**Kick-off: robot vacuum and mop with a self-emptying tower**

Flat owners with pets want clean floors daily without handling dust. We will sell them a robot that sweeps, vacuums and wets a mop cloth, and a mains tower that charges and empties it. The mop plate and cloth are a separate accessory, to be drawn to suit.

**Volume:** 60,000 sets a year. **Works cost:** €120 a set.

**Home**
- The robot runs under furniture 110 mm clear and between chair legs 400 mm apart, turning there too. It crosses 15 mm sills.
- It finds its way in the dark, stops at stairs, and disinfects floors without chemicals. That function must be off when the robot is lifted.
- Tower: at most 260 × 260 mm in plan and 430 mm high. Docked, the pair stays within 600 mm of the wall.
- Both together under 9 kg.

**Performance**
- Suction 3.5 kPa; one hour per charge at full suction; 0.25 m/s.
- On board: 250 ml of dust, 150 ml of water.
- Six weeks between disposals at 50 ml of dust a day, without the user meeting the dust.
- Emptying takes 20 s at most, once a day, at 230 V and 950 W.
- Hair comes off the brush without tools.
- Five years at one hour a day.

**Loads**
- 100 N down on the robot's highest point, and 100 N on the tower's top.
- 0.7 N·m at each drive wheel.
- 0.2 bar of suction in the tower with its port blocked.

**Safety:** EN 60335-1 and -2-2, unattended use. Mains cords differ by country and must be exchangeable.

**Means:** we are an ordinary small-appliance maker with assembly lines, a toolroom and plastics presses. Suppliers nearby do sheet metal, castings, extrusions, blown and formed plastics, machining, rubber, springs, foam, painting, electronics and motors.

**Design reasoning**

**1. What the brief means in newtons**

I allow 3.6 kg for the robot and 4.2 kg for the tower. With the robot's centre of mass 15 mm ahead of the axle, each drive wheel carries about 15.5 N. On a 15 mm sill, a 72 mm tyre has a lever of √(36² − 21²) = 29 mm, so climbing takes 15.5 × 0.029 = 0.45 N·m. The 0.7 N·m load case covers that.

In the tower, 0.2 bar acts on a bag chamber of about 25,600 mm². That pulls the lid down with 510 N, five times the hand load.

**2. A round robot that turns where it stands**

A D-shaped body reaches corners better. At 350 mm wide, though, its front corners lie √2 × 175 = 247 mm from the axle and sweep a 495 mm circle, which is too much between chair legs. A round body, 350 mm over its rub strip with the wheels on its centre line, turns in its own width. A side brush reaching 81 mm from its axis serves the corners.

**3. Seeing in the dark under 110 mm**

A camera is flatter but needs light. A bought lidar needs height, so I sink it into a recess in the deck. The robot's top face is at 79 mm and the fixed cap at 98 mm. Four posts carry the cap past the spinning head. If one post took all 100 N, its 6.5 mm² would see 15 MPa, which is low for polycarbonate.

The bumper's 3 mm stroke absorbs only about 0.01 J of the robot's 0.16 J. The front sensor must therefore slow the robot before contact. Four cliff sensors watch for stairs.

**4. Wheels that follow the floor**

Each wheel hangs on an arm that drops 27 mm, so the tyre can follow when the belly rides on a sill. The motor sits 19 mm above the arm's pivot, so it swings through only 9 mm. Three acetal spur stages give 4 × 4 × 3.67 = 58.7 to 1.

- Speed: 80 rpm × π × 72 mm = 0.30 m/s.
- Continuous duty: 0.15 N·m, or about 3 mN·m at the motor with 80% efficiency. The 6 W, 5,600 rpm motor is rated near 10.
- Peak: 0.7 N·m asks about 15 mN·m, a short overload.
- Last mesh at peak: 0.7 / 0.0165 = 42 N, about 45 MPa in a 0.75 module tooth. At continuous duty it is near 10 MPa.

A long spring presses the tyre down with about 8 N. The wheel's load is greater, so the arm normally rests on a saddle in the top shell. At full drop the spring gives only about 2 N.

**5. A brush that floats and comes out**

The roller lies 38 mm behind the axle, over a mouth 176 mm wide. A fixed roller would dig into carpet or miss hollows. A pivoted carrier lets this one rise 5 mm and sink 2.7 mm. At 1,300 rpm and an estimated 0.06 N·m it needs 8.2 W from a 12 W motor, geared 6.7 to 1. Two latches free the guard, then the roller tilts out with its loose bearing block.

**6. Dust, water and current in one bin**

The rear bin holds the dust chamber, with the water tank wrapped round it. A filter well hangs into the chamber from above. Some 8,600 mm² × 30 mm below the well gives about 255 ml, and the room round it brings the total above 300 ml.

Charging from a floor plate would put contacts where the mop drips. I put them 64.5 mm up, on the bin's rear rim. The price is two spring connectors between bin and robot, and no charging with the bin out.

**7. A tower stacked, not spread**

The bag chamber measures 184 × 144 mm inside and the motor capsule about 121 mm across. Side by side they need 305 mm of width or 265 mm of depth before outer walls, and the brief allows 260. So I stack electronics, motor and bag, 384 mm in all.

A bagless cup would be cheaper to run, but the user would meet the dust. The 3 l bag lasts 3,000 / 50 = 60 days. The tower overhangs the docked robot by about 50 mm, which saves that much floor.

Seven fore-and-aft ribs, 14 mm deep, carry the suction on the lid. At 23 mm pitch and 155 mm span each sees about 1,380 N·mm, or 15 MPa.

**8. Where cost decides**

- The tower's motor runs 20 s × 365 = 2 h a year, so a cheap universal motor is enough.
- The robot's fan runs 1,825 h in five years, so it is brushless.
- The wheels and roller get ordinary DC can motors. Their brushes are the likeliest wear limit.
- Paint goes on five visible mouldings only.

**9. Making 60,000 sets**

- *Large shells, frames, ducts and bin:* moulded ABS, mostly 1.6 to 2 mm in the robot and 3 mm in the tower, with 0.5 to 1° of draft. Slides form side openings.
- *Mains zone:* flame-retardant ABS for the base, flame-retardant PP for the capsule.
- *Infrared windows, docking face, front panel, turret cap:* moulded PC. The flat glossy top is cut from PC sheet.
- *Gears, levers, caster roller:* moulded acetal. It wears on itself, so the gears need a grease, still to be chosen.
- *Riser:* two moulded halves, welded. A blown tube would need its end flanges added.
- *Tyres and blades:* TPE. *Bellows and motor mounts:* pressed EPDM. *Flaps and foam seals:* die-cut.
- *Wheel axles:* turned and ground. *Caster stem and charging pins:* cold headed. *Contacts:* stamped brass, nickel plated.
- *Bought:* motors, lidar, battery (eight 18650 cells, 86 Wh), pump, switches, bearings, filter, bag, 24 V supply, C18 inlet and its detachable cord.

**10. Leads that let things move**

Wheel leads have slack at the arms. Lidar and key leads have loops so that the top shell lifts. Tower leads are folded so that the base draws off. Walls part the mains parts from the cord store.

**Assembly**

1. Build wheel modules, carrier, caster, roller, bin and top shell aside.
2. From below the chassis, fit cliff sensors, UV-C board, caster, battery and carrier.
3. From above, fit levers, switches, fan, wheel modules, ducts and boards.
4. Fit the bin, close the top shell, then add bumper, retainer and glossy top.
5. Fit the bottom cover with eight screws, then side brush, roller and guard.
6. In the tower, join capsule, riser, bag chamber and lid ring, and lower them into the body. Add panel, shell, base, cord and cord cover.

For service, the battery is behind the bottom cover. The exhaust filter pulls out through the cord cover's opening.

**Check against the brief**

- Volume: moulding and bought modules suit it; press hours and line time a set must still be worked out.
- Works cost: not costed. Stock motors, little paint and ABS serve it. Parts and labour must be summed against €120 before release.
- Under 110 mm, between 400 mm: met, 98 and 350 mm. The side brush's soft bristles reach further, and bend.
- Tower: met, about 234 × 225 × 384 mm. Docked depth: met, 522 mm, or 539 mm with the tower's lid open.
- Mass: met, 7.8 kg estimated.
- Suction: the fan is rated 4 kPa; to be tested at the mouth.
- One hour: to be tested. On ratings a new pack gives 86 Wh / 62 W = 83 min: fan 28 W, roller 12, wheels 12, side brush 2, lidar 2, and 6 allowed for lamp and boards. With 2,500 mAh cells, 72 Wh would hold the hour only down to 62 / 72 = 86% of capacity. The 3,000 mAh cells give 14.4 V × 6 Ah = 86 Wh and hold it down to 62 / 86 = 72%, at a higher price. A pack aged beyond that will fall short.
- Speed: met, 0.30 m/s.
- Sills: to be tested. Torque suffices, but the caster's radius is only 12.5 mm, so the belly's sloping edge must lift it, and grip at full drop is low. At the sill's edge the tyre needs a friction of 29 / 21 = 1.4, which TPE hardly gives: its treads must hook on, or it must grow.
- Dust: met, over 300 ml. Water: about 220 ml estimated, to be measured. Mop plate and cloth: not in the model yet, still to be drawn.
- Six weeks: met by volume, 60 days. A plain collar would leave a hole of 36 × 20 mm open at a change, so the bag is bought with a rubber flap behind its mouth, at some cost per bag. The air opens it, and it falls shut before the bag is pulled. The dust that still escapes, and whether hair can wedge the flap, are to be tested.
- 230 V and 950 W: narrowly missed. The motor alone is rated 950 W, and the control board and display add to it even if charging pauses, so a smaller motor is needed. Emptying in 20 s: to be tested.
- Brush without tools: the brushes come out so; wound hair is to be tested. The roller's 24 mm end discs stop it sliding off the 21 mm core, and may have to be removable. The roller tilts out, and the side brush pulls off its shaft, where a screw would need a driver. The 3.2 mm hole in its soft hub stretches over a 4.4 mm head, by 4.4 / 3.2 − 1 = 38%, which TPE bears. Whether the brush stays on over carpet is to be tested.
- Dark and stairs: lidar and cliff sensors provided; to be tested.
- Disinfection: a UV-C lamp; dose, and shut-off by the wheel-drop switches and a tilt sensor, to be tested. Lifted at the front, the robot keeps its wheels down, so the switches alone would leave the lamp lit. Lifted at the rear, it drops them, but they reach their switches only after 24 mm, at some 10°, and the cliff sensors, all at the front, miss a lifted rear. A tilt sensor on the main board therefore cuts the lamp at 5°. By then a robot that is lifted at the rear, and turns on its caster, has raised the lamp by 94 × tan 5° = 8 mm. A level lift raises it by 24 mm before the wheel-drop switches cut it. That is late for a lamp that must be off when lifted: the switches must trip sooner, which isn't in the model yet. A 15 mm sill can also put the lamp out for a moment. The angle is to be tested.
- Five years: to be tested, wheel and roller motors first; brushless ones must follow if the brushes don't last 1,825 h. At some 1,800 charges, the battery will need replacing, so one pack misses the need. Whether the buyer allows a second is still to be asked.
- 100 N on cap and lid: strength to be tested, stability missed. At the lid's front edge it tips the tower, by 100 N × 53 mm against 41 N × 70 mm about the front feet, which must move forward. 0.7 N·m: the teeth's 45 MPa is under acetal's yield, some 65 MPa when cool; warm teeth, axle seats and motor overload to be tested. 0.2 bar: lid ribs hold, at 15 MPa against some 40 for ABS; chamber walls to be tested.
- Safety standards: to be tested. Exchangeable cord: met.

**Trade-offs**

- A full tank moves the centre of mass to 4 mm ahead of the axle and leaves about 1 N on the caster. Another 3.8 kg × 4 mm / 125 mm = 0.12 kg of dust and wet mop would lift it, so weight must move forward.
- Some 5 N aft on the open lid's edge can tip the tower, so it belongs near a wall, about 20 mm off it to let the lid open. The hinge can stay: 5 N × 0.59 m / 41 N puts the centre of mass 72 mm ahead of the rear feet, and the 10° tilt of EN 60335-1 moves it back only 35 mm if it lies some 200 mm up. The open tower's stability is to be tested.
- Were the control board's three mains plugs alike, a swap could leave the motor unfused or running at once. They therefore have three, four and five places, with the leads in the first and third, and sockets walled all round. A larger plug can't enter a smaller socket, so a swap always leaves a lead over. The price is three kinds of plug.
- Swapped wheel-drop or cliff plugs could leave the lamp lit or the robot blind to stairs. They are keyed in the same way: wheel-drop plugs have four places and cliff plugs five, where their small neighbours have two, three, six or seven. The two beacon plugs have four and five. The left wheel's plug has six and the right one's seven, since a swap could drive the robot backwards, where it has no cliff sensors. Within a kind a swap does no harm: either wheel-drop switch cuts the lamp, and any cliff sensor makes the robot stop and back straight off. Several other small sensor plugs can still be swapped, so the line must test every set for that.

The model that follows draws the boards bare, so the tilt sensor and the plugs' places stand only in its notes on the wiring. We won't release the set before both, wheel-drop switches that trip sooner and front feet further forward are in and tested; without them, people could get hurt.

design.py (build123d, millimetres) builds the pieces and their assembly, and ends with product, the parts list, where each made piece names the folder of its shop programs. Its other words: bodies: what moves as one, the first standing still; joins: how the copies of a body hold; joints: a tree, each at 0 in the pose drawn; stops: copies that meet at the end of a range; couples: gears, screws, belts and cables; followers: pushed along until they touch; springs: their two ends; cables: drawn only; order: each copy with the way it comes from, and how far; show: about six seconds of the product at work; bends: pressed aside as the other moves; limbs: a latch, tab or flap that bends as part of its piece; yearly: how many are made in a year; spec: the ratings, loads, sizes and flows of such a product; drives: what moves each axis. Part 1 of 5:

FILE: design.py
"""Robot vacuum and mop with a self-emptying tower. The robot stands docked on the origin and travels toward -y; its left side is +x."""

import functools
import math

from build123d import *


# Mouldings and screws
WALL, THIN = 2.0, 1.6
DRAFT, FINE = 1.0, 0.5  # degrees; FINE on ribs, bosses and deep walls
BOSS, PILOT, CLEAR = 6.4, 2.3, 3.2  # for ISO 7049 ST2.9 screws
SMALL_BOSS, SMALL_PILOT, SMALL_CLEAR = 4.6, 1.7, 2.4  # for ST2.2 screws
GRIP = 0.06  # of a pressed seat in plastic
SIDES = (1, -1)

# Robot: skin
BODY_R, STRIP_R = 173, 175
BELLY_Z, BELLY_R, BELLY_ANGLE = 10, 150, 28
SKIRT_Z, RIM_Z, TOP_Z, CAP_Z = 22, 78, 79, 98
TOP_R, SURROUND_R, TURRET_R, CAP_R = 161, 71, 39, 36.5
TRIM_Z = 74.5
BUMPER_END, SKIRT_START = 8.5, 14.5  # the gap between them lies just behind the axle
STROKE = 3  # of the bumper, aft and to either side
STRIP_Z, STRIP_END = 33, -70
FRONT_WINDOW = (42, 15, 58)  # wide, high, centre height
FLANK_WINDOW = (15, 33, 47)
FLANK_ANGLE = 77  # angles on the robot count from straight ahead
VENT_D, VENT_COLUMNS, VENT_FROM, VENT_STEP, VENT_Z, VENT_PITCH = 2.4, 13, 108, 1.45, 34.5, 7
RETAINER_R, RETAINER_ANGLES, RETAINER_SEAT = 170, (10, 37.5, 56, 86), 20.9
TONGUE_ANGLES = (7.5, 44, 81)
CLIFF_R, CLIFF_ANGLES, CLIFF_PEGS = 158, (17.5, 63.5), 32
BELLY_SCREWS = [(s * x, y, z) for x, y, z in ((69, -121.5, 12.6), (69.5, -41.5, 12.6), (124.5, 48.5, 12.6), (121, 103, 17.5)) for s in SIDES]
UV_Y, UV_LENGTH, UV_WIDTH, UV_Z, UV_SCREWS = -47, 124, 13, 16.5, 112

# Robot: frame
FLOOR_Z, FLOOR_TOP = 22.5, 24.5
FRONT_R, REAR_R, LEDGE_Z = 163.5, 170.5, 70
DECK_Z, DECK_TOP, DECK_R = 75.3, 77.5, 157.3
ROOF_Z, ROOF_TOP = 50, 52  # over the brush and the battery
POSTS, POST_Z = [(s * x, y) for x, y in ((33, -143), (84, -72), (110, 112)) for s in SIDES], 56
GUIDE_X, GUIDE_Y = 161.5, 2  # the bumper's guide ribs
LEVER_ANGLE, LEVER_PIVOT, LEVER_Z = 33, (28, 152), 28.4  # across and along that radius
LEVER_SPRING, LEVER_SWITCH = (8, 134, 16), 40  # across, seat, fitted length; across
SWITCH, SWITCH_PEGS = (12.8, 6.5, 5.8), 6.5  # subminiature microswitch
PLUNGER, PLUNGER_TRAVEL = 0.6, 1  # it stands out so far when pressed, and springs out by its travel
BATTERY, BATTERY_Y = (134, 37, 37), -84.5  # 4S2P 18650
MAIN_Z, MAIN_Y, MAIN_SCREWS = 58, -99, [(s * 62, y) for y in (-70, -99) for s in SIDES]
NAV, NAV_Y, NAV_Z = (72, 38), -85, 67
NAV_SCREWS = [(s * 32.5, NAV_Y + t * 15.5) for s in SIDES for t in SIDES]
BOARD = 1.6
SPEAKER_AT, SPEAKER_D = (-130, 73), 36
RECEIVER, RECEIVER_AT = (7.4, 6.5, 11), (105.7, 122, 50)  # the two dock receivers look aft through the bin's wings

# Wheel modules; points are (y, z), levels are x on the left side
TRACK, TYRE_D, TYRE_W, TREADS, HUB_D = 238, 72, 18, 26, 60
AXLE, PIVOT, DROP = (0, TYRE_D / 2), (-54, 31), 29  # the arm swings DROP degrees
WHEEL_STAGES = ((0.5, 12, 48), (0.6, 12, 48), (0.75, 12, 44))  # module, pinion, wheel: 58.7 to 1
WHEEL_PLANES = ((131.3, 134.1), (134.5, 137.9), (138.3, 142.5))
ARM_ANGLE = 14.5  # the gear line falls from the motor to the axle
ARM_X, ARM_FLOOR, ARM_RIM, ARM_OUT, ARM_R, NOSE_R = 129, 130.8, 142.9, 144.5, 19.8, 15
WELL_X, WELL_Y, HOUSING_FRONT = (108.5, 147), (-53, 39), -69
HOUSING_SCREWS = [(154, -15), (154, 25), (118, -76)]
SLEEVE_D, BUSH_X, AXLE_X = 28.6, (119, 129.1), (110.8, 118.8, 134.3, 142.3)
AXLE_D, AXLE_SEAT, AXLE_FLAT, AXLE_SHANK, CHAMFER = 4.96, 4, 1.5, 0.5, 0.4  # journal, knurled seats, their flats and what stays round
ARM_PIN, GEAR_PIN = 45, (125.3, 145.3)  # length; ends
SADDLE_X, SADDLE_Y = (129.6, 136.6), (-7, 8)  # the top shell rests on the arm here, over the axle
SPRING_X, SPRING_Z, SPRING_Y = 141.4, 69, (-52, 30)
WHEEL_MOTOR = (24.4, 30.8, 2, 17, 3, 4)  # size 370: can, length, shaft; the screws' spacing, thread and depth
WHEEL_SHAFT = 6.5  # out of each end

# Caster and side brush
CASTER_Y, CASTER_WELL, CASTER_D, CASTER_W, CASTER_TRAIL = -132.5, 49, 25, 23.6, 9
CASTER_ROOF, CASTER_TOP = 35.5, 46
STEM_D, STEM_Z, STEM_COLLAR = 4, (28.5, 48.7), 6.4
CLIP_Z, CLIP_GROOVE = CASTER_TOP + 0.2, (3.2, 0.65)  # for a DIN 6799 clip
BRUSH_AT, BRUSH_R, BRUSH_ARM, BRUSH_HUB, BRUSH_ANGLE = (-107, -102), 81, 38, 26, 231
BRUSH_MOTOR_AT, BRUSH_SCREWS = (-91, -92), [(-122, -91.5), (-96, -118)]

# Roller and its floating carrier
ROLLER, ROLLER_R, CORE_R, MOUTH_X, MOUTH_Y = (38, 20), 20, 10.5, (-86, 90), (19.5, 55)
TUFTS, TUFT_PITCH, CHEVRON, ROWS, ROW_ANGLE = 14, 5.9, 80, 3, -25
BLADE_R, BLADE_SWEEP, BLADE_ANGLE = 19.5, 5, -51  # a rubber blade runs ahead of each row
GUARD_X, GUARD_Y, GUARD_Z, CARRIER_Z = 103.5, (13.2, 77), 3.4, 9
GUARD_TONGUE = (85, 3.6)  # half its width, and how far it stands out behind
ARCH_R, WIRE_X, LATCH_X = 20.8, 29.5, 46.2
WIRE_D, WIRE_BEND, WIRE_Y, WIRE_Z = 1, 1.5, (MOUTH_Y[0] - 1.6, MOUTH_Y[1] + 2.4), (GUARD_Z - 1.6, CARRIER_Z - 0.5)
CARRIER_PIVOT, CARRIER_ARM, CARRIER_ARM_W = (-25, 16.3), 76.5, 7
FLOAT, SINK = 4.5, 2.5  # degrees: the roller rises by 5 and sinks by 2.7; the carrier's weight lies on the bristles, and bends them by about 1
ROLLER_STAGES, GEAR_ANGLE = ((0.6, 12, 48), (0.8, 18, 30)), 55  # 6.7 to 1
GEAR_X, GEAR_FLOOR, GEAR_RIM, GEAR_OUT = -88, -89.5, -100.2, -101.7
GEAR_EARS, GEAR_SCREWS = [(58.5, 32), (13, 19)], [(38.5, 50.8), (6.7, 35.6)]
ROLLER_MOTOR = (27.7, 37.8, 2.3, 16, 2.5, 3)  # size 385, likewise
INLET_X, INLET_Z, INLET_Y, INLET_NECK = 38, (22, 37), 65.5, 2.6  # the tunnel ends at INLET_Y; the bellows' neck lies in the chassis' wall
DRIVE_SQUARE, DRIVE_BEARING, DRIVE_LIP = 5.5, (10, 11.4, 15, 4), 0.8  # a 6700 bearing: bore, inner ring, outside, width; the lip that it stands on
ROLLER_SHAFT = 10.8

# Air
FAN_AT, FAN_D, FAN_Z, NOZZLE_Y = (8, -26), 64, (33, 50), (-14, 6)
DUCT_SCREWS, EXHAUST_SCREWS = [(52, 70), (-52, 70), (-28, -42)], [(60, -35.5), (111, 98)]
OUTLET_X, OUTLET_Z, OUTLET_TOP, DUCT_Y = 43, 61, 66.5, 81.5

# Lidar and keys
BAY_X, BAY_Y, BAY_Z = 40, (-60, 66), 67  # the recess for lidar and keys
LIDAR_SCREWS, LIDAR_LUG = [(s * 33, t * 18) for s in SIDES for t in SIDES], 73
CAP_SCREWS, CAP_FOOT = [(s * 32, t * 32) for s in SIDES for t in SIDES], 74
LIDAR_MOTOR_Y, BELT_Z, BELT_D, BELT_R = -47, 75, 1.5, (25.6, 6.4)
HOOK_Y, HOOK_Z = 38, 69  # the surround's four hooks
KEY_X, KEY_Y, KEY_D = 13, 54, 14
KEY_BOARD_Z, KEY_SCREWS = 70.5, [(s * 29, 60) for s in SIDES]

# Bin and tank
BIN_X, BIN_Y, BIN_RIM, BIN_TOP, WING_X = 95.5, 84, 67.5, 69.5, 110
BIN_BAY_X, BIN_BAY_Y = 99, (80.5, 82.8)
DUST_Z, TANK_Z, DUST_X, DUST_Y = 18, 59, 72, (86.2, 130, 152)  # for 330 ml of dust and 220 ml of water
PORT_X, PORT_Z, PORT_Y = 18.5, (16.5, 33.5), 175
HATCH_X, HATCH_Y, HATCH_Z = 58, (88.4, 127.4), 49.6  # the way into the dust chamber, and the ledge for the filter's tray
FILTER_X, TRAY = 50, 1.3  # half the filter; the tray's wall
FOAM, FOAM_FITTED, FILTER_H = 3, 2.1, 7
BIN_HINGE, BIN_SCREWS = (131.4, 67.3), [(s * x, y) for x, y in ((84, 95), (72, 144)) for s in SIDES]
LATCH, LATCH_TRAVEL, LATCH_SEAT = (17, 154.6, 169.2, 49), 2.8, 35.5  # half width, front, back, underside
BIN_KNUCKLE, BIN_PIN_X = 30, 23  # half the lid's knuckle, and the inner end of its pins
FILLER_AT, VENT_AT, PUMP_AT, PLUG_X = (-84, 122), (50, 155), (84, 120), 84
PUMP_PORTS, PUMP_Z, O_RING = (-11, -3), 54.5, (3, 1)  # delivery and suction, along the pump; bore and cord
DRIP_X, DRIP_Y, DRIP_D = 69, 105, 1  # three outlets wet the cloth
STRAINER, STRAINER_SCREWS = (71, 119), [(79.5, 115), (63.5, 125)]
TANK_SCREWS = [(s * x, y) for x, y in ((88, 110), (32.5, 154)) for s in SIDES] + STRAINER_SCREWS
TANK_SEAT, TANK_BOSS = BELLY_Z + 1.8, 7.4  # their bosses are welded shut with the rim
CONTACT_X, CONTACT_Z, CONTACT_W, CONTACT_CORNER = 65, 64.5, 16, 2.5
CONTACT, STRIP = (2.2, 6.5), 0.5  # gap and leg, thickness

# Tower; its own origin lies on the floor under its axis
TOWER_Y, TOWER_W, TOWER_D, SIDE_R, CORNER_R = 235, 111.3, 106.8, 420, 52  # half sizes of the silver body at OVERHANG_Z
OVERHANG_Z, SHELL_TOP, RING_TOP, LID_TOP = 114, 374.5, 381, 383.6
WING_Y, WING_Z, SEAM_ANGLE, PANEL_Y, BAND_Y = -69, 124, 22.5, 28, 58
FACE_Y, FACE_R, FACE_X, FACE_TABS = -57, 300, 103.5, 35
DOOR_X, DOOR_Z, CORD_Z = 70, 82, 29
DOOR_CLIPS, CLIP_W, CLIP_Y = 58, 10, (88.6, 92.4)  # the cord cover's four clips, and the holes that they catch in
STORE_X, SHELF_Z, FLUE_X, FLUE_Y = 54, (67, 69.4), 38.9, 86.9  # the cord store's back wall and roof; the capsule's flue
SLOTS_X, SLOTS_Z = 74, (89, 95, 101)
TOWER_WALL, LID_WALL, BASE_Z = 3, 2.4, 2
BASE_POSTS = [(s * x, y) for x, y in ((88, -22), (82, 64)) for s in SIDES]
BODY_POSTS = [(s * x, y) for x, y in ((80, -34), (82, 42)) for s in SIDES]
SHELL_SCREWS = [(s * x, y) for x, y in ((101.5, -42), (102.5, 30)) for s in SIDES]
FEET = [(s * x, y) for x, y in ((68, -50), (42, 92)) for s in SIDES]
CHAMBER_X, CHAMBER_Y, CHAMBER_Z, FLANGE_Z = 92, (-56, 88), 205, 368.5
RING_SCREWS = [(s * x, y) for x, y in ((70, -80), (100.5, 20), (44, 98)) for s in SIDES]
MOTOR_Y, CAPSULE_Z, EAR_Z = 26, 70, 195
CAPSULE_SCREWS = [(s * 58, MOTOR_Y + t * 34) for s in SIDES for t in SIDES]
RISER_X, RISER_BORE, RISER_Y, SPOUT_Z = 18, 20, (-54, -39, -74, -54.5), 325  # mouth, lower leg, upper leg, spout
SEAL, SEAL_FITTED, BAG_Y = 2.5, 1.8, -52.9
LID_HINGE, LID_OPEN, KNUCKLE_X, KNUCKLE_D = (105.5, 378.6), 95, 24, 6.6
HINGE_PIN, CHEEK, LID_TAIL = (30, 20), 12, (-2.3, 0.9, -5.3)  # length, and how much of it lies in the lid; the open lid's tail from the hinge: front, back, tip
MAGNET, MAGNET_AT, MAGNET_Z = (8, 3), (0, -85), 376.9
LID_SWITCH_AT, VACUUM_AT = (40, -76), (80, 4)
COLLAR, BAG_SWITCH_X, BAG_RECESS = 64, 27, 0.9  # the bag's card collar, and the switch under it
DISPLAY, DISPLAY_Z, DISPLAY_Y = (60, 104), 263, -95
DISPLAY_CELLS = ((-50, -33), (-31.4, -22), (-20.4, 18), (19.6, 50))  # one for each sign
DISPLAY_SCREWS = [(s * 24, DISPLAY_Z + t * 46) for s, t in ((1, 1), (-1, -1))]
BEACON_Y, BEACON_SCREWS, PIN_D, PIN_Y = -45, (78, 108), 8, -59.5
PIN_COLLAR, PIN_SPIGOT = (10.5, 1.5), (5.4, 3)  # diameter and length
SUPPLY_AT, SUPPLY, SUPPLY_HOLES = (-43, 14), (50.8, 76.2), (44.5, 69.9)  # a 2 x 3 inch open frame
CONTROL_AT, POWER_Z, POWER_HOLES = (48, 7), 12, (44, 80)
INLET_WALL, INLET_CUT = 62, (27.5, 20)


# Sketches and features


def rect(x0, x1, y0, y1, r=0):
    with BuildSketch(mode=Mode.PRIVATE) as sketch:
        with Locations(((x0 + x1) / 2, (y0 + y1) / 2)):
            Rectangle(abs(x1 - x0), abs(y1 - y0))
        if r:
            fillet(sketch.vertices(), r)
    return sketch.sketch


def centred(width, height, at=(0, 0), r=0):
    return rect(at[0] - width / 2, at[0] + width / 2, at[1] - height / 2, at[1] + height / 2, r)


def disc(d, *places):
    with BuildSketch(mode=Mode.PRIVATE) as sketch:
        with Locations(*[tuple(p[:2]) for p in places or [(0, 0)]]):
            Circle(d / 2)
    return sketch.sketch


def poly(*points):
    """A polygon; a point's third number is the radius of that corner."""
    turn = sum(a[0] * b[1] - b[0] * a[1] for a, b in zip(points, points[1:] + points[:1]))
    with BuildSketch(mode=Mode.PRIVATE) as sketch:
        Polygon(*[p[:2] for p in (points if turn > 0 else points[::-1])], align=None)
        for x, y, r in (p for p in points if len(p) == 3):
            fillet(sketch.vertices().sort_by_distance((x, y, 0))[0], r)
    return sketch.sketch


def hull(*circles):
    """The outline round circles (x, y, r), given anticlockwise."""
    pairs = list(zip(circles, circles[1:] + circles[:1]))
    ways = [math.atan2(b[1] - a[1], b[0] - a[0]) - math.acos((a[2] - b[2]) / math.dist(a[:2], b[:2])) for a, b in pairs]
    on = lambda c, way: (c[0] + c[2] * math.cos(way), c[1] + c[2] * math.sin(way))
    with BuildSketch(mode=Mode.PRIVATE) as sketch:
        with BuildLine():
            for (a, b), way, after in zip(pairs, ways, ways[1:] + ways[:1]):
                Line(on(a, way), on(b, way))
                ThreePointArc(on(b, way), on(b, way + (after - way) % math.tau / 2), on(b, after))
        make_face()
    return sketch.sketch


def slot(a, b, width):
    return hull((*a, width / 2), (*b, width / 2))


def teeth(module, count, shift, wheel=False):
    """Involute teeth of 20 degrees. A pinion has a tooth on +x, a wheel a gap."""
    pitch = module * count / 2
    base, tip, root = pitch * math.cos(math.radians(20)), pitch + module * (1 + shift), pitch - module * (1.25 - shift)
    involute = lambda r: math.tan(math.acos(base / r)) - math.acos(base / r)
    thick = module * (math.pi / 2 + 2 * shift * math.tan(math.radians(20)) - 0.09)
    half = lambda r: thick / 2 / pitch + involute(pitch) - involute(max(r, base))
    on = lambda r, angle: (r * math.cos(angle), r * math.sin(angle))
    foot = max(base, root)
    flank, step, edges = (foot, (2 * foot + tip) / 3, tip), math.tau / count, []
    for middle in (step * (k + wheel / 2) for k in range(count)):
        edges += [Edge.make_three_point_arc(*(on(r, middle + s * half(r)) for r in flank)) for s in SIDES]
        edges += [Edge.make_line(on(root, middle + s * half(root)), on(foot, middle + s * half(root))) for s in SIDES if foot > root]
        edges.append(Edge.make_line(on(tip, middle - half(tip)), on(tip, middle + half(tip))))
        edges.append(Edge.make_line(on(root, middle + half(root)), on(root, middle + step - half(root))))
    return Sketch([Face(Wire(edges))])


def prism(outline, a, b, draft=DRAFT, along="z"):
    """The outline extruded from level a to level b, narrowing toward b. It is drawn in (x, y) along z, (y, z) along x, and (x, z) along y."""
    plane, sign = {"x": (Plane.YZ, 1), "y": (Plane.XZ, -1), "z": (Plane.XY, 1)}[along]
    start, way = plane.offset(sign * a), plane.z_dir * sign * (b - a)
    solids = [Solid.extrude(face, way) for face in (start * outline).faces()]
    if draft:
        walls = lambda solid: [f for f in solid.faces() if abs(f.normal_at().dot(way.normalized())) < 0.5]
        solids = [s.draft(walls(s), Plane(start.origin, z_dir=way), draft) for s in solids]
    return Part(Compound(solids).wrapped)


def pad(*sizes):
    add(prism(*sizes))


def pocket(*sizes):
    add(prism(*sizes), mode=Mode.SUBTRACT)


def keep(*sizes):
    add(prism(*sizes), mode=Mode.INTERSECT)


def hole(d, places, a, b, along="z"):
    pocket(disc(d, *places), a, b, 0, along)


def lead_in(d, places, mouth, way, along="z"):
    """A cone at the mouth of a hole that a pin or shaft has to find."""
    pocket(disc(d + 0.8, *places), mouth, mouth + 0.8 * way, 30, along)


def spun(*profile, arc=None):
    """A profile in (r, z) revolved about z; arc: from and to, in degrees from straight ahead."""
    start, end = arc or (0, 360)
    face = (Rot(0, 0, start - 90) * (Plane.XZ * poly(*profile))).faces()[0]
    return Part(Compound([Solid.revolve(face, end - start, Axis.Z)]).wrapped)


def polar(r, angle, across=0):
    """A point of the robot: r along the radius at that angle from straight ahead, and across it, anticlockwise."""
    sin, cos = math.sin(math.radians(angle)), math.cos(math.radians(angle))
    return r * sin + across * cos, across * sin - r * cos


def lean(height, draft=FINE):
    return height * math.tan(math.radians(draft))


def toward(point, angle, along, across=0):
    sin, cos = math.sin(math.radians(angle)), math.cos(math.radians(angle))
    return point[0] + along * cos - across * sin, point[1] + along * sin + across * cos


def swung(point, centre, angle):
    return toward(centre, angle, point[0] - centre[0], point[1] - centre[1])


def mirrored(part):
    with BuildPart() as other:
        add(part.mirror(Plane.YZ))
    return other.part


def centres(stages):
    return [module * (pinion + wheel) / 2 for module, pinion, wheel in stages]


# Places that follow from the sizes
WHEEL_SHAFTS = [toward(AXLE, -ARM_ANGLE, -sum(centres(WHEEL_STAGES)[k:])) for k in range(4)]  # motor, two clusters, axle
ARM_SCREWS = [toward(WHEEL_SHAFTS[0], -ARM_ANGLE, -11.5)] + [toward(AXLE, -ARM_ANGLE, -13, s * 15.8) for s in SIDES]
WHEEL_MOTOR_SCREWS = [toward(WHEEL_SHAFTS[0], -ARM_ANGLE, 0, s * WHEEL_MOTOR[3] / 2) for s in SIDES]
DROPPED = swung(WHEEL_SHAFTS[0], PIVOT, -DROP)  # the motor of a wheel that hangs; it reaches the switch in the last 3 of the wheel's 27 of travel
DROP_SWITCH = (99.6, DROPPED[0] + WHEEL_MOTOR[0] / 2 + PLUNGER + SWITCH[1] / 2, DROPPED[1] - SWITCH[2] / 2)
ROLLER_SHAFTS = [toward(ROLLER, -GEAR_ANGLE, -sum(centres(ROLLER_STAGES)[k:])) for k in range(3)]  # motor, cluster, roller
ROLLER_MOTOR_SCREWS = [toward(ROLLER_SHAFTS[0], -GEAR_ANGLE, 0, s * ROLLER_MOTOR[3] / 2) for s in SIDES]
ROLLER_X = sum(MOUTH_X) / 2
RETAINER_SCREWS = [polar(RETAINER_R, s * angle) for angle in RETAINER_ANGLES for s in SIDES]
CLIFFS = [s * angle for angle in CLIFF_ANGLES for s in SIDES]
CLIFF_EARS = [polar(CLIFF_R - 2, angle, s * CLIFF_PEGS / 2) for angle in CLIFFS for s in SIDES]
LEVER_SWITCH_R, LEVER_SWITCH_Z = LEVER_PIVOT[1] - 2 - PLUNGER - SWITCH[1] / 2, LEVER_Z + 1.5 - SWITCH[2] / 2
TANK_ROOF, PIPES = TANK_Z + THIN, [(PUMP_AT[0], PUMP_AT[1] + y) for y in PUMP_PORTS]
TRUNNION_X = CARRIER_ARM + CARRIER_ARM_W / 2
CONTACT_R = BODY_R - lean(CONTACT_Z - FLOOR_TOP) + STRIP
CONTACT_ANGLE = math.degrees(math.asin(CONTACT_X / (CONTACT_R + PIN_D / 2)))
PIN_TIP = -polar(CONTACT_R + PIN_D / 2, CONTACT_ANGLE)[1] - PIN_D / 2 - TOWER_Y
PIN_NECK = PIN_Y - PIN_TIP
LEDGE = FLANGE_Z + LID_WALL  # inside the top ring
POWER_SCREWS = [(x + s * across / 2, y + t * along / 2) for (x, y), (across, along) in ((SUPPLY_AT, SUPPLY_HOLES), (CONTROL_AT, POWER_HOLES)) for s in SIDES for t in SIDES]
NOZZLE_Z, NOZZLE_SEATS = sum(PORT_Z) / 2, (PORT_Y - TOWER_Y + SEAL_FITTED, RISER_Y[0] - SEAL_FITTED)
FILTER_Z, FILTER_D = HATCH_Z + TRAY, HATCH_Y[1] - HATCH_Y[0] - 2 * TRAY
BAG_SWITCH = (BAG_SWITCH_X, BAG_Y - BAG_RECESS, SPOUT_Z - COLLAR / 2 - PLUNGER - SWITCH[1] / 2)
BAG_LEAD = (BAG_SWITCH_X + 2.5, BAG_SWITCH[2] - 16)


# Robot: frame and covers


def belly(lift=0):
    """The robot's underside, or the room over it."""
    z, r = BELLY_Z + lift, BELLY_R - lift / 4
    return spun((0, z), (r, z), (r + 30, z + lean(30, BELLY_ANGLE)), (r + 30, CAP_Z), (0, CAP_Z))


def brush_dish(lift=0):
    return Pos(*BRUSH_AT, lift) * spun((0, 0), (40, 0), (40, BELLY_Z - 0.1), (17, BELLY_Z + 4), (0, BELLY_Z + 4))


def two_radii(front, rear):
    """The plan of a piece that stands back behind the bumper."""
    return disc(2 * front) + (disc(2 * rear) & rect(-200, 200, SKIRT_START, 200))


def front_wall(start, end, play=0):
    inner, outer, slope = FRONT_R - 2.4 - play, FRONT_R + play, lean(LEDGE_Z - FLOOR_TOP)
    return spun((inner, FLOOR_TOP), (outer, FLOOR_TOP), (outer - slope, LEDGE_Z), (inner + slope, LEDGE_Z), arc=(start, end))


def hollow_post(places, z0, z1):
    """Screw posts on the floor, cored from below."""
    pad(disc(8.8, *places), z0, z1, FINE)
    pocket(disc(5.2, *places), z0 - WALL, z1 - 9, FINE)
    hole(PILOT, places, z1 - 10, z1)


def make_chassis():
    with BuildPart() as chassis:
        pad(two_radii(FRONT_R, REAR_R), FLOOR_Z, FLOOR_TOP, 0)
        # wall behind the bumper, with notches for the three sensors
        sector = lambda a, b: prism(poly(*[polar(r, angle) for r, angle in ((140, a), (190, a), (190, b), (140, b))]), FLOOR_TOP, LEDGE_Z, FINE)
        add([front_wall(-101, 101) & sector(s * a, s * b) for a, b in ((-14, 14), (39, 57), (71.5, 87), (93, 100)) for s in SIDES])
        pocket(rect(-17.2, 17.2, -180, -150), LEDGE_Z + 1, 49, FINE)
        for s in SIDES:
            add(Rot(0, 0, s * FLANK_ANGLE) * prism(rect(-6.4, 6.4, -180, -158), LEDGE_Z + 1, 33, FINE), mode=Mode.SUBTRACT)
            guide = rect(s * (GUIDE_X - STROKE - WALL), s * (BODY_R - WALL - STROKE - 0.5), GUIDE_Y - 3, GUIDE_Y + STROKE + 4)
            pad(guide, FLOOR_Z, 31, FINE)
            pocket(rect(s * (GUIDE_X - STROKE - 0.05), s * BODY_R, GUIDE_Y - 1.1, GUIDE_Y + STROKE + 1.1), 31, FLOOR_TOP, FINE)
        # wells for brush, battery and caster, open below
        brush = rect(-GUARD_X - 2.5, GUARD_X + 2.5, GUARD_Y[0] - 3.2, BIN_BAY_Y[1])
        battery = centred(BATTERY[0] + 5.4, BATTERY[1] + 5.4, (0, BATTERY_Y), 3)
        caster = disc(CASTER_WELL + 2 * WALL, (0, CASTER_Y))
        for outline, top in ((brush, ROOF_TOP), (battery, ROOF_TOP), (caster, CASTER_ROOF + WALL)):
            pad(outline, FLOOR_TOP, top, FINE)
            pad(outline, FLOOR_Z, BELLY_Z + WALL + 0.2, FINE)
        web = rect(-8.5, 8.5, CASTER_Y + CASTER_WELL / 2 - 1, BATTERY_Y - BATTERY[1] / 2 - 1)
        pad(web, FLOOR_TOP, CASTER_ROOF + WALL, FINE)
        pad(web, FLOOR_Z, BELLY_Z + WALL + 0.2, FINE)
        # bay for the bin, and skirts round the wheels
        pad(rect(-BIN_BAY_X - 2.3, BIN_BAY_X + 2.3, BIN_BAY_Y[0] - 0.1, BODY_R), FLOOR_TOP, LEDGE_Z, FINE)
        pad(rect(-BIN_X - 2.7, BIN_X + 2.7, BIN_BAY_Y[0], BODY_R), FLOOR_Z, BELLY_Z + WALL + 0.2, FINE)
        pocket(rect(-BIN_BAY_X - 0.4, BIN_BAY_X + 0.4, BIN_BAY_Y[1] - 0.4, 200), LEDGE_Z, FLOOR_TOP, FINE)
        pocket(rect(-BIN_X - 0.8, BIN_X + 0.8, BIN_BAY_Y[1], 200), BELLY_Z, FLOOR_TOP + 0.01, FINE)
        for s in SIDES:
            pad(rect(s * 59, s * 61, BIN_BAY_Y[1] - 1, BIN_Y), FLOOR_TOP - 1, FLOOR_TOP + 2, 0)  # stops for the bin
            pad(rect(s * (WELL_X[0] - 3), s * (WELL_X[1] + WALL), WELL_Y[0] + 5, WELL_Y[1] + WALL), FLOOR_Z, BELLY_Z + WALL + 0.2, FINE)
            pocket(rect(s * WELL_X[0], s * WELL_X[1], *WELL_Y), BELLY_Z, FLOOR_TOP + 0.01, FINE)
            for end in SIDES:  # they keep the arm's pin in
                pad(centred(THIN, 5, (s * (sum(WELL_X) / 2 + end * (ARM_PIN / 2 + 1)), PIVOT[0])), FLOOR_TOP, PIVOT[1] + 1.5, FINE)
            pocket(rect(s * (PLUG_X - 6), s * (PLUG_X + 6), 78, 86), LEDGE_Z + 1, OUTLET_Z, FINE)
        pocket(rect(-GUARD_X - 0.6, GUARD_X + 0.6, GUARD_Y[0] - 1.2, BIN_BAY_Y[0]), BELLY_Z, ROOF_Z, FINE)
        pocket(centred(BATTERY[0] + 1.4, BATTERY[1] + 1.4, (0, BATTERY_Y), 1.2), BELLY_Z, ROOF_Z, FINE)
        pocket(disc(CASTER_WELL, (0, CASTER_Y)), BELLY_Z, CASTER_ROOF, FINE)
        pad(disc(8.5, (0, CASTER_Y)), CASTER_ROOF + WALL, CASTER_TOP, FINE)
        for end in (CASTER_ROOF, CASTER_TOP):
            pocket(disc(STEM_D + 0.25, (0, CASTER_Y)), end, (CASTER_ROOF + CASTER_TOP) / 2, FINE)
        # openings for the roller motor, the dust inlet and the fan duct
        pocket(poly((-GUARD_X - 0.7, -2), (-41, -2), (-41, 34), (GEAR_X + 2, 34), (GEAR_X + 2, 56), (-GUARD_X - 0.7, 56)), BELLY_Z, ROOF_TOP + 1, FINE)
        pocket(rect(-INLET_X - INLET_NECK - 0.2, INLET_X + INLET_NECK + 0.2, 78, 86), BELLY_Z, INLET_Z[1] + INLET_NECK, FINE)
        pocket(rect(-OUTLET_X - 7, OUTLET_X + 7, 78, 86), LEDGE_Z + 1, ROOF_TOP, FINE)
        # forks for the carrier's trunnions, and its upper stop
        y, z = CARRIER_PIVOT
        for s in SIDES:
            pad(rect(s * (TRUNNION_X + 0.3), s * (TRUNNION_X + 3.8), y - 4.6, y + 4.6), FLOOR_Z, z - 2.4, FINE)
            pocket(slot((y, z), (y, z - 6), 4.8), s * CARRIER_ARM, s * (TRUNNION_X + 5), 0, "x")
            pocket(centred(CARRIER_ARM_W + 2, 10, (s * CARRIER_ARM, 10)), BELLY_Z, FLOOR_Z, 0)
        crown = swung(ROLLER, CARRIER_PIVOT, FLOAT)
        pad(centred(THIN, 10, (70, crown[0])), ROOF_Z, crown[1] + ARCH_R + 1.8, FINE)
        # ribs under the floor
        for s in SIDES:
            pad(rect(s * 68.8, s * 70.2, BATTERY_Y + 20, -30) + rect(s * 20, s * 21.4, -36, GUARD_Y[0] - 2), FLOOR_Z, BELLY_Z + WALL + 2.8, FINE)
        # screw bosses
        for x, y, seat in BELLY_SCREWS:
            pad(disc(BOSS, (x, y)), max(FLOOR_TOP, seat + 11), seat + WALL, FINE)
            hole(PILOT, [(x, y)], seat, seat + 12)
        floor_screws = [(s * x, y) for x, y in HOUSING_SCREWS for s in SIDES] + BRUSH_SCREWS + EXHAUST_SCREWS + [(s * UV_SCREWS / 2, UV_Y) for s in SIDES]
        pad(disc(BOSS, *floor_screws[:-2]), FLOOR_Z, 17, FINE)
        hole(PILOT, floor_screws[:-2], 16, FLOOR_TOP)
        pad(disc(SMALL_BOSS, *floor_screws[-2:]), FLOOR_Z, UV_Z + BOARD, FINE)
        hole(SMALL_PILOT, floor_screws[-2:], UV_Z, FLOOR_TOP)
        pad(disc(9.8, *POSTS), FLOOR_TOP, POST_Z, FINE)  # the top shell is screwed on from below
        pocket(disc(6.6, *POSTS), FLOOR_Z, POST_Z - WALL, FINE)
        hole(CLEAR, POSTS, POST_Z - WALL, POST_Z)
        hollow_post(DUCT_SCREWS[2:], FLOOR_TOP, ROOF_TOP)
        pad(disc(BOSS, *DUCT_SCREWS[:2]), ROOF_Z, ROOF_TOP - 8, FINE)
        hole(PILOT, DUCT_SCREWS[:2], ROOF_TOP - 9, ROOF_TOP)
        pad(disc(SMALL_BOSS + 0.3, *MAIN_SCREWS), ROOF_TOP, MAIN_Z, FINE)
        hole(SMALL_PILOT, MAIN_SCREWS, ROOF_TOP + 0.3, MAIN_Z)  # blind: the cells lie under this roof
        pad(disc(SMALL_BOSS + 0.3, *NAV_SCREWS), ROOF_TOP, NAV_Z, FINE)
        hole(SMALL_PILOT, NAV_SCREWS, NAV_Z - 6.5, NAV_Z)
        # bumper levers: pivot, stop, spring seat and switch pegs
        for s in SIDES:
            pivot = polar(LEVER_PIVOT[1], s * LEVER_ANGLE, -s * LEVER_PIVOT[0])
            pad(disc(8, pivot), FLOOR_TOP, LEVER_Z - 0.1)
            pad(disc(5.9, pivot), FLOOR_TOP, LEVER_Z + 3.2, FINE)
            hole(PILOT, [pivot], FLOOR_Z, LEVER_Z + 4)
            pad(Rot(0, 0, s * LEVER_ANGLE) * centred(WALL, 4, (-s * (LEVER_PIVOT[0] - 12), -LEVER_PIVOT[1] - 3.97)), FLOOR_TOP, LEVER_Z + 3, FINE)
            seat = centred(9, 5, (-s * LEVER_SPRING[0], -LEVER_SPRING[1] - 0.7)) - centred(6, 6, (-s * LEVER_SPRING[0], -LEVER_SPRING[1] - 3))
            pad(Rot(0, 0, s * LEVER_ANGLE) * seat, FLOOR_TOP, LEVER_Z + 5, FINE)
            pegs = [polar(LEVER_SWITCH_R - 1.75, s * LEVER_ANGLE, -s * LEVER_SWITCH + t * SWITCH_PEGS / 2) for t in SIDES]
            pad(disc(4, *pegs), FLOOR_TOP, LEVER_SWITCH_Z)
            pad(disc(1.9, *pegs), FLOOR_TOP, LEVER_SWITCH_Z + 3, 0)
        # cliff sensors: pegs and wire holes
        pad(disc(2.35, *CLIFF_EARS), FLOOR_Z, FLOOR_Z - WALL + 0.2, 0)
        pocket(Sketch() + [Rot(0, 0, angle) * centred(18, 6.8, (0, -CLIFF_R), 1) for angle in CLIFFS], FLOOR_Z, FLOOR_TOP, 0)
        # seats for the dock receivers
        x, y, z = RECEIVER_AT
        for s in SIDES:
            pad(rect(s * (BIN_BAY_X + 1), s * (x + RECEIVER[0] / 2), y - WALL, y + lean(z - FLOOR_TOP)), FLOOR_TOP, z + 6, FINE)
            pad(rect(s * (x - 0.9), s * (x + 0.9), y - 1, y + RECEIVER[1] - 1), FLOOR_TOP, z, FINE)
        # seats for fan and speaker, and holes for the side brush and the leads of battery and lamp
        pad(disc(39.2 + 2 * THIN, FAN_AT) - disc(39.2, FAN_AT), FLOOR_TOP, 29, FINE)
        pad(rect(46, 47.8, NOZZLE_Y[0] + 0.1, NOZZLE_Y[1] - 0.1), FLOOR_TOP, FAN_Z[0] - 0.3, FINE)
        pad(disc(SPEAKER_D + 3.4, SPEAKER_AT) - disc(SPEAKER_D + 0.2, SPEAKER_AT), FLOOR_TOP, FLOOR_TOP + 3, 0)
        hole(7, [SPEAKER_AT] + [toward(SPEAKER_AT, 60 * k, 10) for k in range(6)], FLOOR_Z, FLOOR_TOP)
        hole(22.4, [BRUSH_AT], FLOOR_Z, FLOOR_TOP)
        hole(6, [(-40, UV_Y)], FLOOR_Z, FLOOR_TOP)
        for end in (ROOF_TOP + 1, BELLY_Z):  # the lead follows the battery out
            grow = 2 * lean(abs(end - FLOOR_Z))
            pocket(centred(14 + grow, 8 + grow, (BATTERY[0] / 2 + 2, BATTERY_Y)), end, FLOOR_Z, FINE)
        keep(disc(2 * REAR_R + 0.2), FLOOR_Z - 12, LEDGE_Z + 1, FINE)
        add(belly(WALL + 0.2) - brush_dish(WALL + 0.2), mode=Mode.INTERSECT)
    return chassis.part


def mop_slot(x, y, grow):
    """The recess of a rear screw; it opens aft, and takes a lug of the mop plate."""
    s, half = math.copysign(1, x), 4.6 + grow
    corners = (half, -11 - grow, 1 + grow), (-half, -11 - grow, 1 + grow), (-half, 3 - grow), (-half - 4.5, 3 - grow), (-half - 6, 28), (half, 28)
    return poly(*[(x + s * across, y + along, *r) for across, along, *r in corners])


def guard_plan(side=0, front=0, rear=0):
    half, tongue = GUARD_TONGUE
    return rect(-GUARD_X - side, GUARD_X + side, GUARD_Y[0] - front, GUARD_Y[1] - tongue + rear) + rect(-half - side, half + side, MOUTH_Y[1], GUARD_Y[1] + rear)


def make_bottom_cover():
    with BuildPart() as cover:
        add(belly() - brush_dish())
        keep(two_radii(165, REAR_R), 0, FLOOR_Z - 0.3, 0)
        pocket(rect(-200, 200, -200, SKIRT_START), SKIRT_Z - 2.6, CAP_Z, 0)
        skin = cover.part
        add(belly(WALL) - brush_dish(WALL), mode=Mode.SUBTRACT)
        for x, y, seat in BELLY_SCREWS:
            recess = lambda grow: mop_slot(x, y, grow) if y > BIN_Y else disc(7.4 + 2 * grow, (x, y))
            add(prism(recess(1.8), BELLY_Z, seat + WALL) & skin)
            pocket(recess(0), BELLY_Z - 1, seat)
            hole(CLEAR, [(x, y)], seat, seat + WALL)
        for s in SIDES:
            wheel = poly((s * WELL_X[0], -42), (s * (ARM_X - 3), -42), (s * (ARM_X - 3), WELL_Y[0]), (s * WELL_X[1], WELL_Y[0], 3), (s * WELL_X[1], 19.5), (s * (ARM_X + 1.5), 19.5), (s * (ARM_X + 1.5), WELL_Y[1]), (s * WELL_X[0], WELL_Y[1]))
            pocket(wheel, 0, FLOOR_Z, 0)
            add(Rot(0, 0, s * 46.5) * prism(rect(-12, 12, -180, -163), 0, FLOOR_Z, 0), mode=Mode.SUBTRACT)
            # closes the carrier's forks, and stops its arms as it sinks
            pad(centred(3.5, 7, (s * (TRUNNION_X + 2), CARRIER_PIVOT[0])), BELLY_Z + WALL, CARRIER_PIVOT[1] - 2.4, 0)
            pad(centred(CARRIER_ARM_W, THIN, (s * CARRIER_ARM, 7)), BELLY_Z + WALL, CARRIER_PIVOT[1] - 2.25 - lean(7 + THIN / 2 - CARRIER_PIVOT[0], SINK), 0)
            pad(centred(THIN, 30, (s * 40, BATTERY_Y)), BELLY_Z + WALL, ROOF_Z - BATTERY[2], 0)  # under the battery
        add(prism(disc(3.6, *CLIFF_EARS), BELLY_Z, FLOOR_Z - WALL, FINE) & belly(1))  # they clamp the cliff sensors
        pocket(guard_plan(0.8, 0.9, 1.3), 0, FLOOR_Z, 0)
        pocket(poly((-49.5, -26), (-43, -32.5), (49.5, -32.5, 4), (49.5, 7, 4), (-49.5, 7, 4)), BELLY_Z, BELLY_Z + 0.3, 0)  # for the rating label
        pocket(rect(-BIN_X - 0.8, BIN_X + 0.8, BIN_Y - 0.8, 200), 0, FLOOR_Z, 0)
        pad(rect(-INLET_X - 2, INLET_X + 2, BIN_BAY_Y[0] + 0.3, BIN_BAY_Y[1] - 0.3), BELLY_Z + WALL, INLET_Z[0] - INLET_NECK, FINE)  # shuts the bellows' neck in
        hole(CASTER_WELL, [(0, CASTER_Y)], 0, FLOOR_Z)
        hole(BRUSH_HUB + 2, [BRUSH_AT], 0, FLOOR_Z)
        pocket(disc(BRUSH_HUB + 6, BRUSH_AT) - disc(BRUSH_HUB + 4.6, BRUSH_AT), BELLY_Z, BELLY_Z + 4.5, 0)
        pocket(centred(UV_LENGTH + 0.2, UV_WIDTH + 0.2, (0, UV_Y), 1.1), 0, FLOOR_Z, 0)
        add([Rot(0, 0, angle) * prism(rect(-13.8, 13.8, -180, 6 - CLIFF_R, 1.5), 0, FLOOR_Z, 0) for angle in CLIFFS], mode=Mode.SUBTRACT)
    return cover.part


def vent_pins(side, reach=BODY_R + 1):
    """The holes of one flank's vent field."""
    places = [(polar(BODY_R, VENT_FROM + k * VENT_STEP)[1], VENT_Z + (row + k % 2 / 2) * VENT_PITCH) for k in range(VENT_COLUMNS) for row in range(5 - k % 2)]
    return prism(disc(VENT_D, *places), side * 132, side * reach, 0, "x")


def wheel_hood():
    """Under the deck, for the left wheel: a wall that shuts the well off from the boards, and the saddle that stops the arm."""
    way, gap = sleeve_notch(LEDGE_Z, 0.5)
    wall = prism((housing_plan(2) - housing_plan(0.4)) & disc(2 * DECK_R - 2), DECK_Z, LEDGE_Z, FINE)
    tongue = prism(gap - offset(way, 0.8, mode=Mode.PRIVATE), WELL_X[0] - 3, WELL_X[0], 0, "x") & prism(rect(WELL_X[0] - 2, WELL_X[0] - 0.4, WELL_Y[0] - 14, 0), DECK_Z, WHEEL_SHAFTS[0][1] + 6, FINE)
    saddle = prism(rect(*SADDLE_X, *SADDLE_Y), DECK_Z, AXLE[1], FINE) - prism(arm_outline(), ARM_RIM, ARM_X, DRAFT, "x")
    return wall + tongue + saddle

def make_top_shell():
    with BuildPart() as shell:
        # front: the deck steps down to a ledge under the bumper's lip
        add(spun((0, DECK_Z), (DECK_R - 2.1, DECK_Z), (DECK_R - WALL, LEDGE_Z), (FRONT_R, LEDGE_Z), (FRONT_R, LEDGE_Z + 2.3), (DECK_R, LEDGE_Z + 2.3), (DECK_R - 0.1, DECK_TOP), (0, DECK_TOP)))
        pocket(rect(-200, 200, SKIRT_START, 200), 0, CAP_Z, 0)
        # rear: a seat for the trim, and the robot's outer wall
        rear = spun((0, DECK_Z), (TOP_R - 1.6, DECK_Z), (TOP_R - 1.5, TRIM_Z - WALL), (BODY_R - 2.7, TRIM_Z - WALL), (BODY_R - WALL, SKIRT_Z), (BODY_R, SKIRT_Z), (BODY_R - 0.9, RIM_Z - 2, 3), (BODY_R - 1.8, RIM_Z), (BODY_R - 2.4, RIM_Z), (BODY_R - 2.6, TRIM_Z), (TOP_R + 0.5, TRIM_Z), (TOP_R + 0.4, DECK_TOP), (0, DECK_TOP))
        add(rear & prism(rect(-200, 200, SKIRT_START - lean(RIM_Z), 200), 0, RIM_Z, FINE))
        pocket(poly(*[(s * x, *rest) for s in SIDES for x, *rest in ((WING_X + 1.5, SKIRT_Z - 1), (WING_X + 1, BIN_TOP + 0.5, 2.5))[::s]]), 120, 200, 0, "y")
        for s in SIDES:
            add(vent_pins(s) - prism(disc(2 * BODY_R - 8), 0, CAP_Z, 0), mode=Mode.SUBTRACT)
            add(spun((DECK_R - WALL, LEDGE_Z), (FRONT_R, LEDGE_Z), (FRONT_R, TRIM_Z), (TOP_R + 0.5, TRIM_Z), (TOP_R + 0.4, DECK_TOP), (DECK_R - WALL - 0.1, DECK_TOP), arc=sorted((s * 95, s * 96))))  # closes the step
            pocket(rect(s * (GUIDE_X - STROKE - 0.7), s * BODY_R, GUIDE_Y - 2.5, GUIDE_Y + STROKE + 2.5), LEDGE_Z - 1, TRIM_Z, 0)
            for x in (FILTER_X + 1, 80):  # over the bin and its lid
                pad(rect(s * x - 0.8, s * x + 0.8, BIN_Y + 4, 136), DECK_Z, BIN_TOP + 0.3, FINE)
            pad(centred(8, THIN, (s * PLUG_X, sum(BIN_BAY_Y) / 2)), DECK_Z, BIN_RIM + 0.1, FINE)  # over its contacts
        pad(rect(-12, 12, LATCH[2] + 0.2, BODY_R - 1.8), TRIM_Z - WALL, BIN_TOP + 0.5, 0)  # catch for the bin's latch
        # ribs, posts, and the recess for lidar and keys
        ribs = [centred(1.4, 2 * math.sqrt(DECK_R**2 - x**2) - 2, (x, 0)) for x in (-100, -58, 58, 100)] + [centred(2 * math.sqrt(DECK_R**2 - y**2) - 2, 1.4, (0, y)) for y in (-115, -88, 30, 74)]
        pad(Sketch() + ribs, DECK_Z, DECK_Z - 2.4, 0)
        add([wheel_hood(), wheel_hood().mirror(Plane.YZ)])
        for s in SIDES:
            pocket(rect(s * (SADDLE_X[0] + 1.8), s * (SADDLE_X[1] - 1.8), SADDLE_Y[0] + 1.8, SADDLE_Y[1] - 1.8), DECK_TOP, AXLE[1] + ARM_R + 2.2, FINE)
        pad(disc(8, *POSTS), DECK_Z, POST_Z, FINE)
        pocket(disc(4.6, *POSTS), DECK_TOP, POST_Z + 9, FINE)
        hole(PILOT, POSTS, POST_Z, POST_Z + 10)
        pad(rect(-BAY_X - WALL, BAY_X + WALL, BAY_Y[0] - WALL, BAY_Y[1] + WALL, 8), DECK_Z, BAY_Z - WALL)
        pocket(rect(-BAY_X, BAY_X, *BAY_Y, 6), DECK_TOP, BAY_Z)
        for places, top in ((LIDAR_SCREWS, LIDAR_LUG), (CAP_SCREWS, CAP_FOOT), (KEY_SCREWS, KEY_BOARD_Z)):
            pad(disc(SMALL_BOSS, *places), BAY_Z, top, FINE)
            hole(SMALL_PILOT, places, BAY_Z - WALL, top)
        pocket(rect(-BAY_X - 5, -BAY_X + 3, -54, -45) + rect(-BAY_X - 5, -BAY_X + 3, 44, 53), DECK_TOP, BAY_Z - 3)  # cable ways
        pocket(Sketch() + [centred(4, 9, (s * (BAY_X + 1.2), t * HOOK_Y)) for s in SIDES for t in SIDES], BAY_Z - WALL, HOOK_Z, FINE)  # for the surround's hooks
    return shell.part


def make_glossy_top():
    with BuildPart() as top:
        pad(disc(2 * TOP_R) - disc(2 * SURROUND_R + 0.4), DECK_TOP, TOP_Z, 0)
    return top.part


def make_surround():
    with BuildPart() as surround:
        add(spun((TURRET_R, DECK_TOP), (SURROUND_R, DECK_TOP), (SURROUND_R - 0.1, TOP_Z + 0.5, 0.6), (TURRET_R + 0.1, TOP_Z + 0.5, 0.6)))
        hole(KEY_D + 0.5, [(s * KEY_X, KEY_Y) for s in SIDES], DECK_TOP, CAP_Z)
        hook = ((-1.9, DECK_TOP), (-0.3, DECK_TOP), (-0.3, HOOK_Z), (0.5, HOOK_Z), (0.5, HOOK_Z - 0.7), (-0.4, HOOK_Z - 2), (-1.7, HOOK_Z - 2))
        for s in SIDES:  # hooks, which are freed from under the top shell
            widths = prism(centred(8, 8, (s * BAY_X, HOOK_Y)) + centred(8, 8, (s * BAY_X, -HOOK_Y)), DECK_TOP, BAY_Z, FINE)
            add(prism(poly(*[(s * (BAY_X + x), z) for x, z in hook]), -BAY_Y[1], BAY_Y[1], 0, "y") & widths)
    return surround.part


def rim_trim(y0, y1):
    with BuildPart() as trim:
        add(spun((TOP_R + 1.2, TRIM_Z), (BODY_R - 2.7, TRIM_Z), (BODY_R - 2.8, RIM_Z), (BODY_R - 3.8, RIM_Z), (TOP_R + 1.3, TRIM_Z + 1.2)))
        keep(rect(-200, 200, y0, y1), 0, CAP_Z, 0)
    return trim.part


def make_front_trim():
    return rim_trim(-200, BUMPER_END - 0.5)


def make_rear_trim():
    return rim_trim(SKIRT_START, 200)


def make_turret_cap():
    with BuildPart() as cap:
        add(spun((0, CAP_Z - WALL), (CAP_R - 2.1, CAP_Z - WALL, 1), (CAP_R - WALL, 88.5), (CAP_R, 88.5), (CAP_R - 0.2, CAP_Z, 2), (0, CAP_Z)))
        add(spun((CAP_R + 0.2, DECK_TOP - 0.5), (TURRET_R - 0.4, DECK_TOP - 0.5), (TURRET_R - 0.5, TOP_Z + 0.8), (CAP_R + 0.3, TOP_Z + 0.8)))
        flare = spun((CAP_R - 2.6, DECK_TOP - 0.5), (CAP_R + 1.5, DECK_TOP - 0.5), (CAP_R + 1.5, TOP_Z + 0.8), (CAP_R + 0.1, 82.5, 4), (CAP_R, 88.5), (CAP_R - 1, 88.5), (CAP_R - 1.2, CAP_Z - 1.5), (CAP_R - 2.8, CAP_Z - 1.5))
        post = flare & prism(rect(-1.3, 1.3, 0, TURRET_R), CAP_Z, DECK_TOP - 0.5, FINE)
        add([Rot(0, 0, 90 * k) * post for k in range(4)])
        for k, ground in enumerate((BAY_Z, BAY_Z, LIDAR_LUG, BAY_Z)):  # legs take a load on the cap past the lidar's head
            pad(Rot(0, 0, 90 * k) * rect(-2, 2, CAP_R + 0.3, TURRET_R - 0.55), DECK_TOP - 0.5, ground + 0.1, FINE)
        reach = math.hypot(*CAP_SCREWS[0])
        foot = prism(rect(CAP_R + 0.6, reach + 3, -3, 3), CAP_FOOT, CAP_FOOT + THIN, 0) + prism(rect(CAP_R + 0.6, TURRET_R - 0.35, -3, 3), CAP_FOOT, DECK_TOP - 0.3, 0)
        add([Rot(0, 0, 45 + 90 * k) * foot for k in range(4)])
        hole(SMALL_CLEAR, CAP_SCREWS, CAP_FOOT, DECK_TOP)
    return cap.part


def make_keypad():
    with BuildPart() as keypad:
        keys = [(s * KEY_X, KEY_Y) for s in SIDES]
        skirt = lambda grow: centred(2 * KEY_X + KEY_D + 2 * grow, KEY_D + 2 * grow, (0, KEY_Y), grow)
        pad(skirt(2.5), KEY_BOARD_Z + BOARD, DECK_TOP)
        pocket(skirt(1.3), KEY_BOARD_Z + BOARD, DECK_TOP - 0.8)
        pad(disc(KEY_D, *keys), DECK_TOP, TOP_Z + 0.7)
        pad(disc(4, *keys), DECK_TOP - 0.8, KEY_BOARD_Z + BOARD + 2.3)  # stems over the switches
    return keypad.part


# Bumper


def bumper_cone(inset):
    """What lies inside the bumper's inner face, less inset."""
    return spun((0, SKIRT_Z), (BODY_R - WALL - inset, SKIRT_Z), (BODY_R - 2.7 - inset, TRIM_Z - WALL), (0, TRIM_Z - WALL))


def front_opening(grow=0, reach=BODY_R + 3):
    wide, high, z = FRONT_WINDOW
    return prism(slot((-(wide - high) / 2, z), ((wide - high) / 2, z), high + 2 * grow), -165, -reach, 0, "y")


def flank_opening(side, grow=0, reach=BODY_R + 3):
    (wide, high, z), y = FLANK_WINDOW, polar(BODY_R, FLANK_ANGLE)[1]
    return prism(slot((y, z - (high - wide) / 2), (y, z + (high - wide) / 2), wide + 2 * grow), side * 161, side * reach, 0, "x")


def make_bumper():
    with BuildPart() as bumper:
        add(spun((BODY_R - WALL, SKIRT_Z), (BODY_R - 0.3, SKIRT_Z), (BODY_R - 0.1, STRIP_Z), (BODY_R - 0.9, RIM_Z - 2, 3), (BODY_R - 1.8, RIM_Z), (BODY_R - 2.4, RIM_Z), (BODY_R - 2.6, TRIM_Z), (TOP_R, TRIM_Z), (TOP_R, TRIM_Z - WALL), (BODY_R - 2.7, TRIM_Z - WALL)))
        keep(rect(-200, 200, -200, BUMPER_END), SKIRT_Z, CAP_Z, FINE)
        bead = spun((BODY_R - 0.6, STRIP_Z - 4.6), (BODY_R + 0.6, STRIP_Z - 3), (BODY_R + 0.6, STRIP_Z + 3), (BODY_R - 0.6, STRIP_Z + 4.6))
        add(bead & prism(rect(-200, STRIP_END + 2, STRIP_Z - 4.7, STRIP_Z + 4.7, 4.6), -200, 200, 0, "x"))
        # screw bosses and guide ribs
        add(prism(disc(SMALL_BOSS + 0.9, *RETAINER_SCREWS), TRIM_Z - WALL, SKIRT_Z, FINE) & bumper_cone(-0.8))
        hole(SMALL_PILOT, RETAINER_SCREWS, SKIRT_Z, SKIRT_Z + 6)
        for s in SIDES:
            add(prism(rect(s * (GUIDE_X - 0.4), s * BODY_R, GUIDE_Y - 1.4, GUIDE_Y + 1.4), TRIM_Z - 0.5, FLOOR_TOP + 0.3, FINE) & (Pos(0, 0, 1.5) * bumper_cone(-0.8)))
        add([front_opening(), flank_opening(1), flank_opening(-1)], mode=Mode.SUBTRACT)
    return bumper.part


def make_rub_strip():
    with BuildPart() as strip:
        add(spun((BODY_R + 0.6, STRIP_Z - 2.6), (STRIP_R - 0.3, STRIP_Z - 2.2), (STRIP_R, STRIP_Z), (STRIP_R - 0.3, STRIP_Z + 2.2), (BODY_R + 0.6, STRIP_Z + 2.6)))
        keep(rect(-200, STRIP_END, STRIP_Z - 2.7, STRIP_Z + 2.7, 2.6), -200, 200, 0, "x")
    return strip.part


def make_retainer():
    with BuildPart() as retainer:
        add(spun((RETAINER_R - 2.7, SKIRT_Z - WALL), (BODY_R - 0.45, SKIRT_Z - WALL), (BODY_R - 0.3, SKIRT_Z), (RETAINER_R - 2.7, SKIRT_Z)))
        keep(rect(-200, 200, -200, BUMPER_END), 0, CAP_Z, 0)
        for angle in (s * a for a in TONGUE_ANGLES for s in SIDES):  # tongues under the chassis
            pad(Rot(0, 0, angle) * rect(-5, 5, -RETAINER_R, -FRONT_R + 2.5), SKIRT_Z - WALL, SKIRT_Z, 0)
        pocket(Sketch() + [slot(polar(RETAINER_R - 5, s * a), polar(RETAINER_R + 5, s * a), 4.6) for a in RETAINER_ANGLES for s in SIDES], 0, RETAINER_SEAT, 0)
        hole(SMALL_CLEAR, RETAINER_SCREWS, 0, SKIRT_Z)
    return retainer.part


def window(opening):
    with BuildPart() as pane:
        add(opening(-0.15) & bumper_cone(-1))
        add(opening(2) & bumper_cone(0))  # flange
        add(bumper_cone(1.2), mode=Mode.SUBTRACT)
    return pane.part


def make_front_window():
    return window(front_opening)


def make_left_window():
    return window(functools.partial(flank_opening, 1))


def make_right_window():
    return window(functools.partial(flank_opening, -1))


def make_bumper_lever():
    """About its pivot; +y is outward, the tip lies at +x."""
    with BuildPart() as lever:
        tip = (LEVER_PIVOT[0], BODY_R - WALL - 0.13 - 3 - LEVER_PIVOT[1])
        seat = LEVER_PIVOT[0] - LEVER_SPRING[0]
        outline = disc(10) + rect(LEVER_PIVOT[0] - LEVER_SWITCH - 3, seat + 4, -2, 2, 1) + slot((seat + 1, 1), tip, 4) + disc(6, tip) + rect(seat - 1.5, seat + 1.5, -6, 0, 0.6)
        pad(outline, -1.5, 1.5, 0)
        hole(6.05, [(0, 0)], -2, 2)
    return lever.part


# Sensors


def cliff_slope(lift=0):
    """What lies over the cliff sensor's window."""
    return prism(poly((-150, 10.6 + lift), (-170, 10.6 + lift + lean(20, BELLY_ANGLE - 4)), (-170, 30), (-150, 30)), -20, 20, 0, "x")


def cliff_room(inset=0):
    return prism(centred(22.8 - 2 * inset, 7.6 - 2 * inset, (0, -CLIFF_R)), FLOOR_Z, BELLY_Z)


def make_cliff_housing():
    """Under the chassis, as if straight ahead."""
    with BuildPart() as housing:
        add(prism(centred(27, 11, (0, -CLIFF_R), 1.5), FLOOR_Z, BELLY_Z) & cliff_slope())
        pad(slot((-CLIFF_PEGS / 2, 2 - CLIFF_R), (CLIFF_PEGS / 2, 2 - CLIFF_R), 5.4), FLOOR_Z - WALL, FLOOR_Z, 0)
        hole(2.5, [(s * CLIFF_PEGS / 2, 2 - CLIFF_R) for s in SIDES], BELLY_Z, FLOOR_Z)
        add(cliff_room() & cliff_slope(1.3), mode=Mode.SUBTRACT)
        add(cliff_room() & prism(rect(-0.9, 0.9, -180, -140), FLOOR_Z, BELLY_Z, 0), mode=Mode.SUBTRACT)  # the baffle parts the window
        pocket(centred(24.4, 8.6, (0, -CLIFF_R)), FLOOR_Z - 1, FLOOR_Z, 0)
    return housing.part
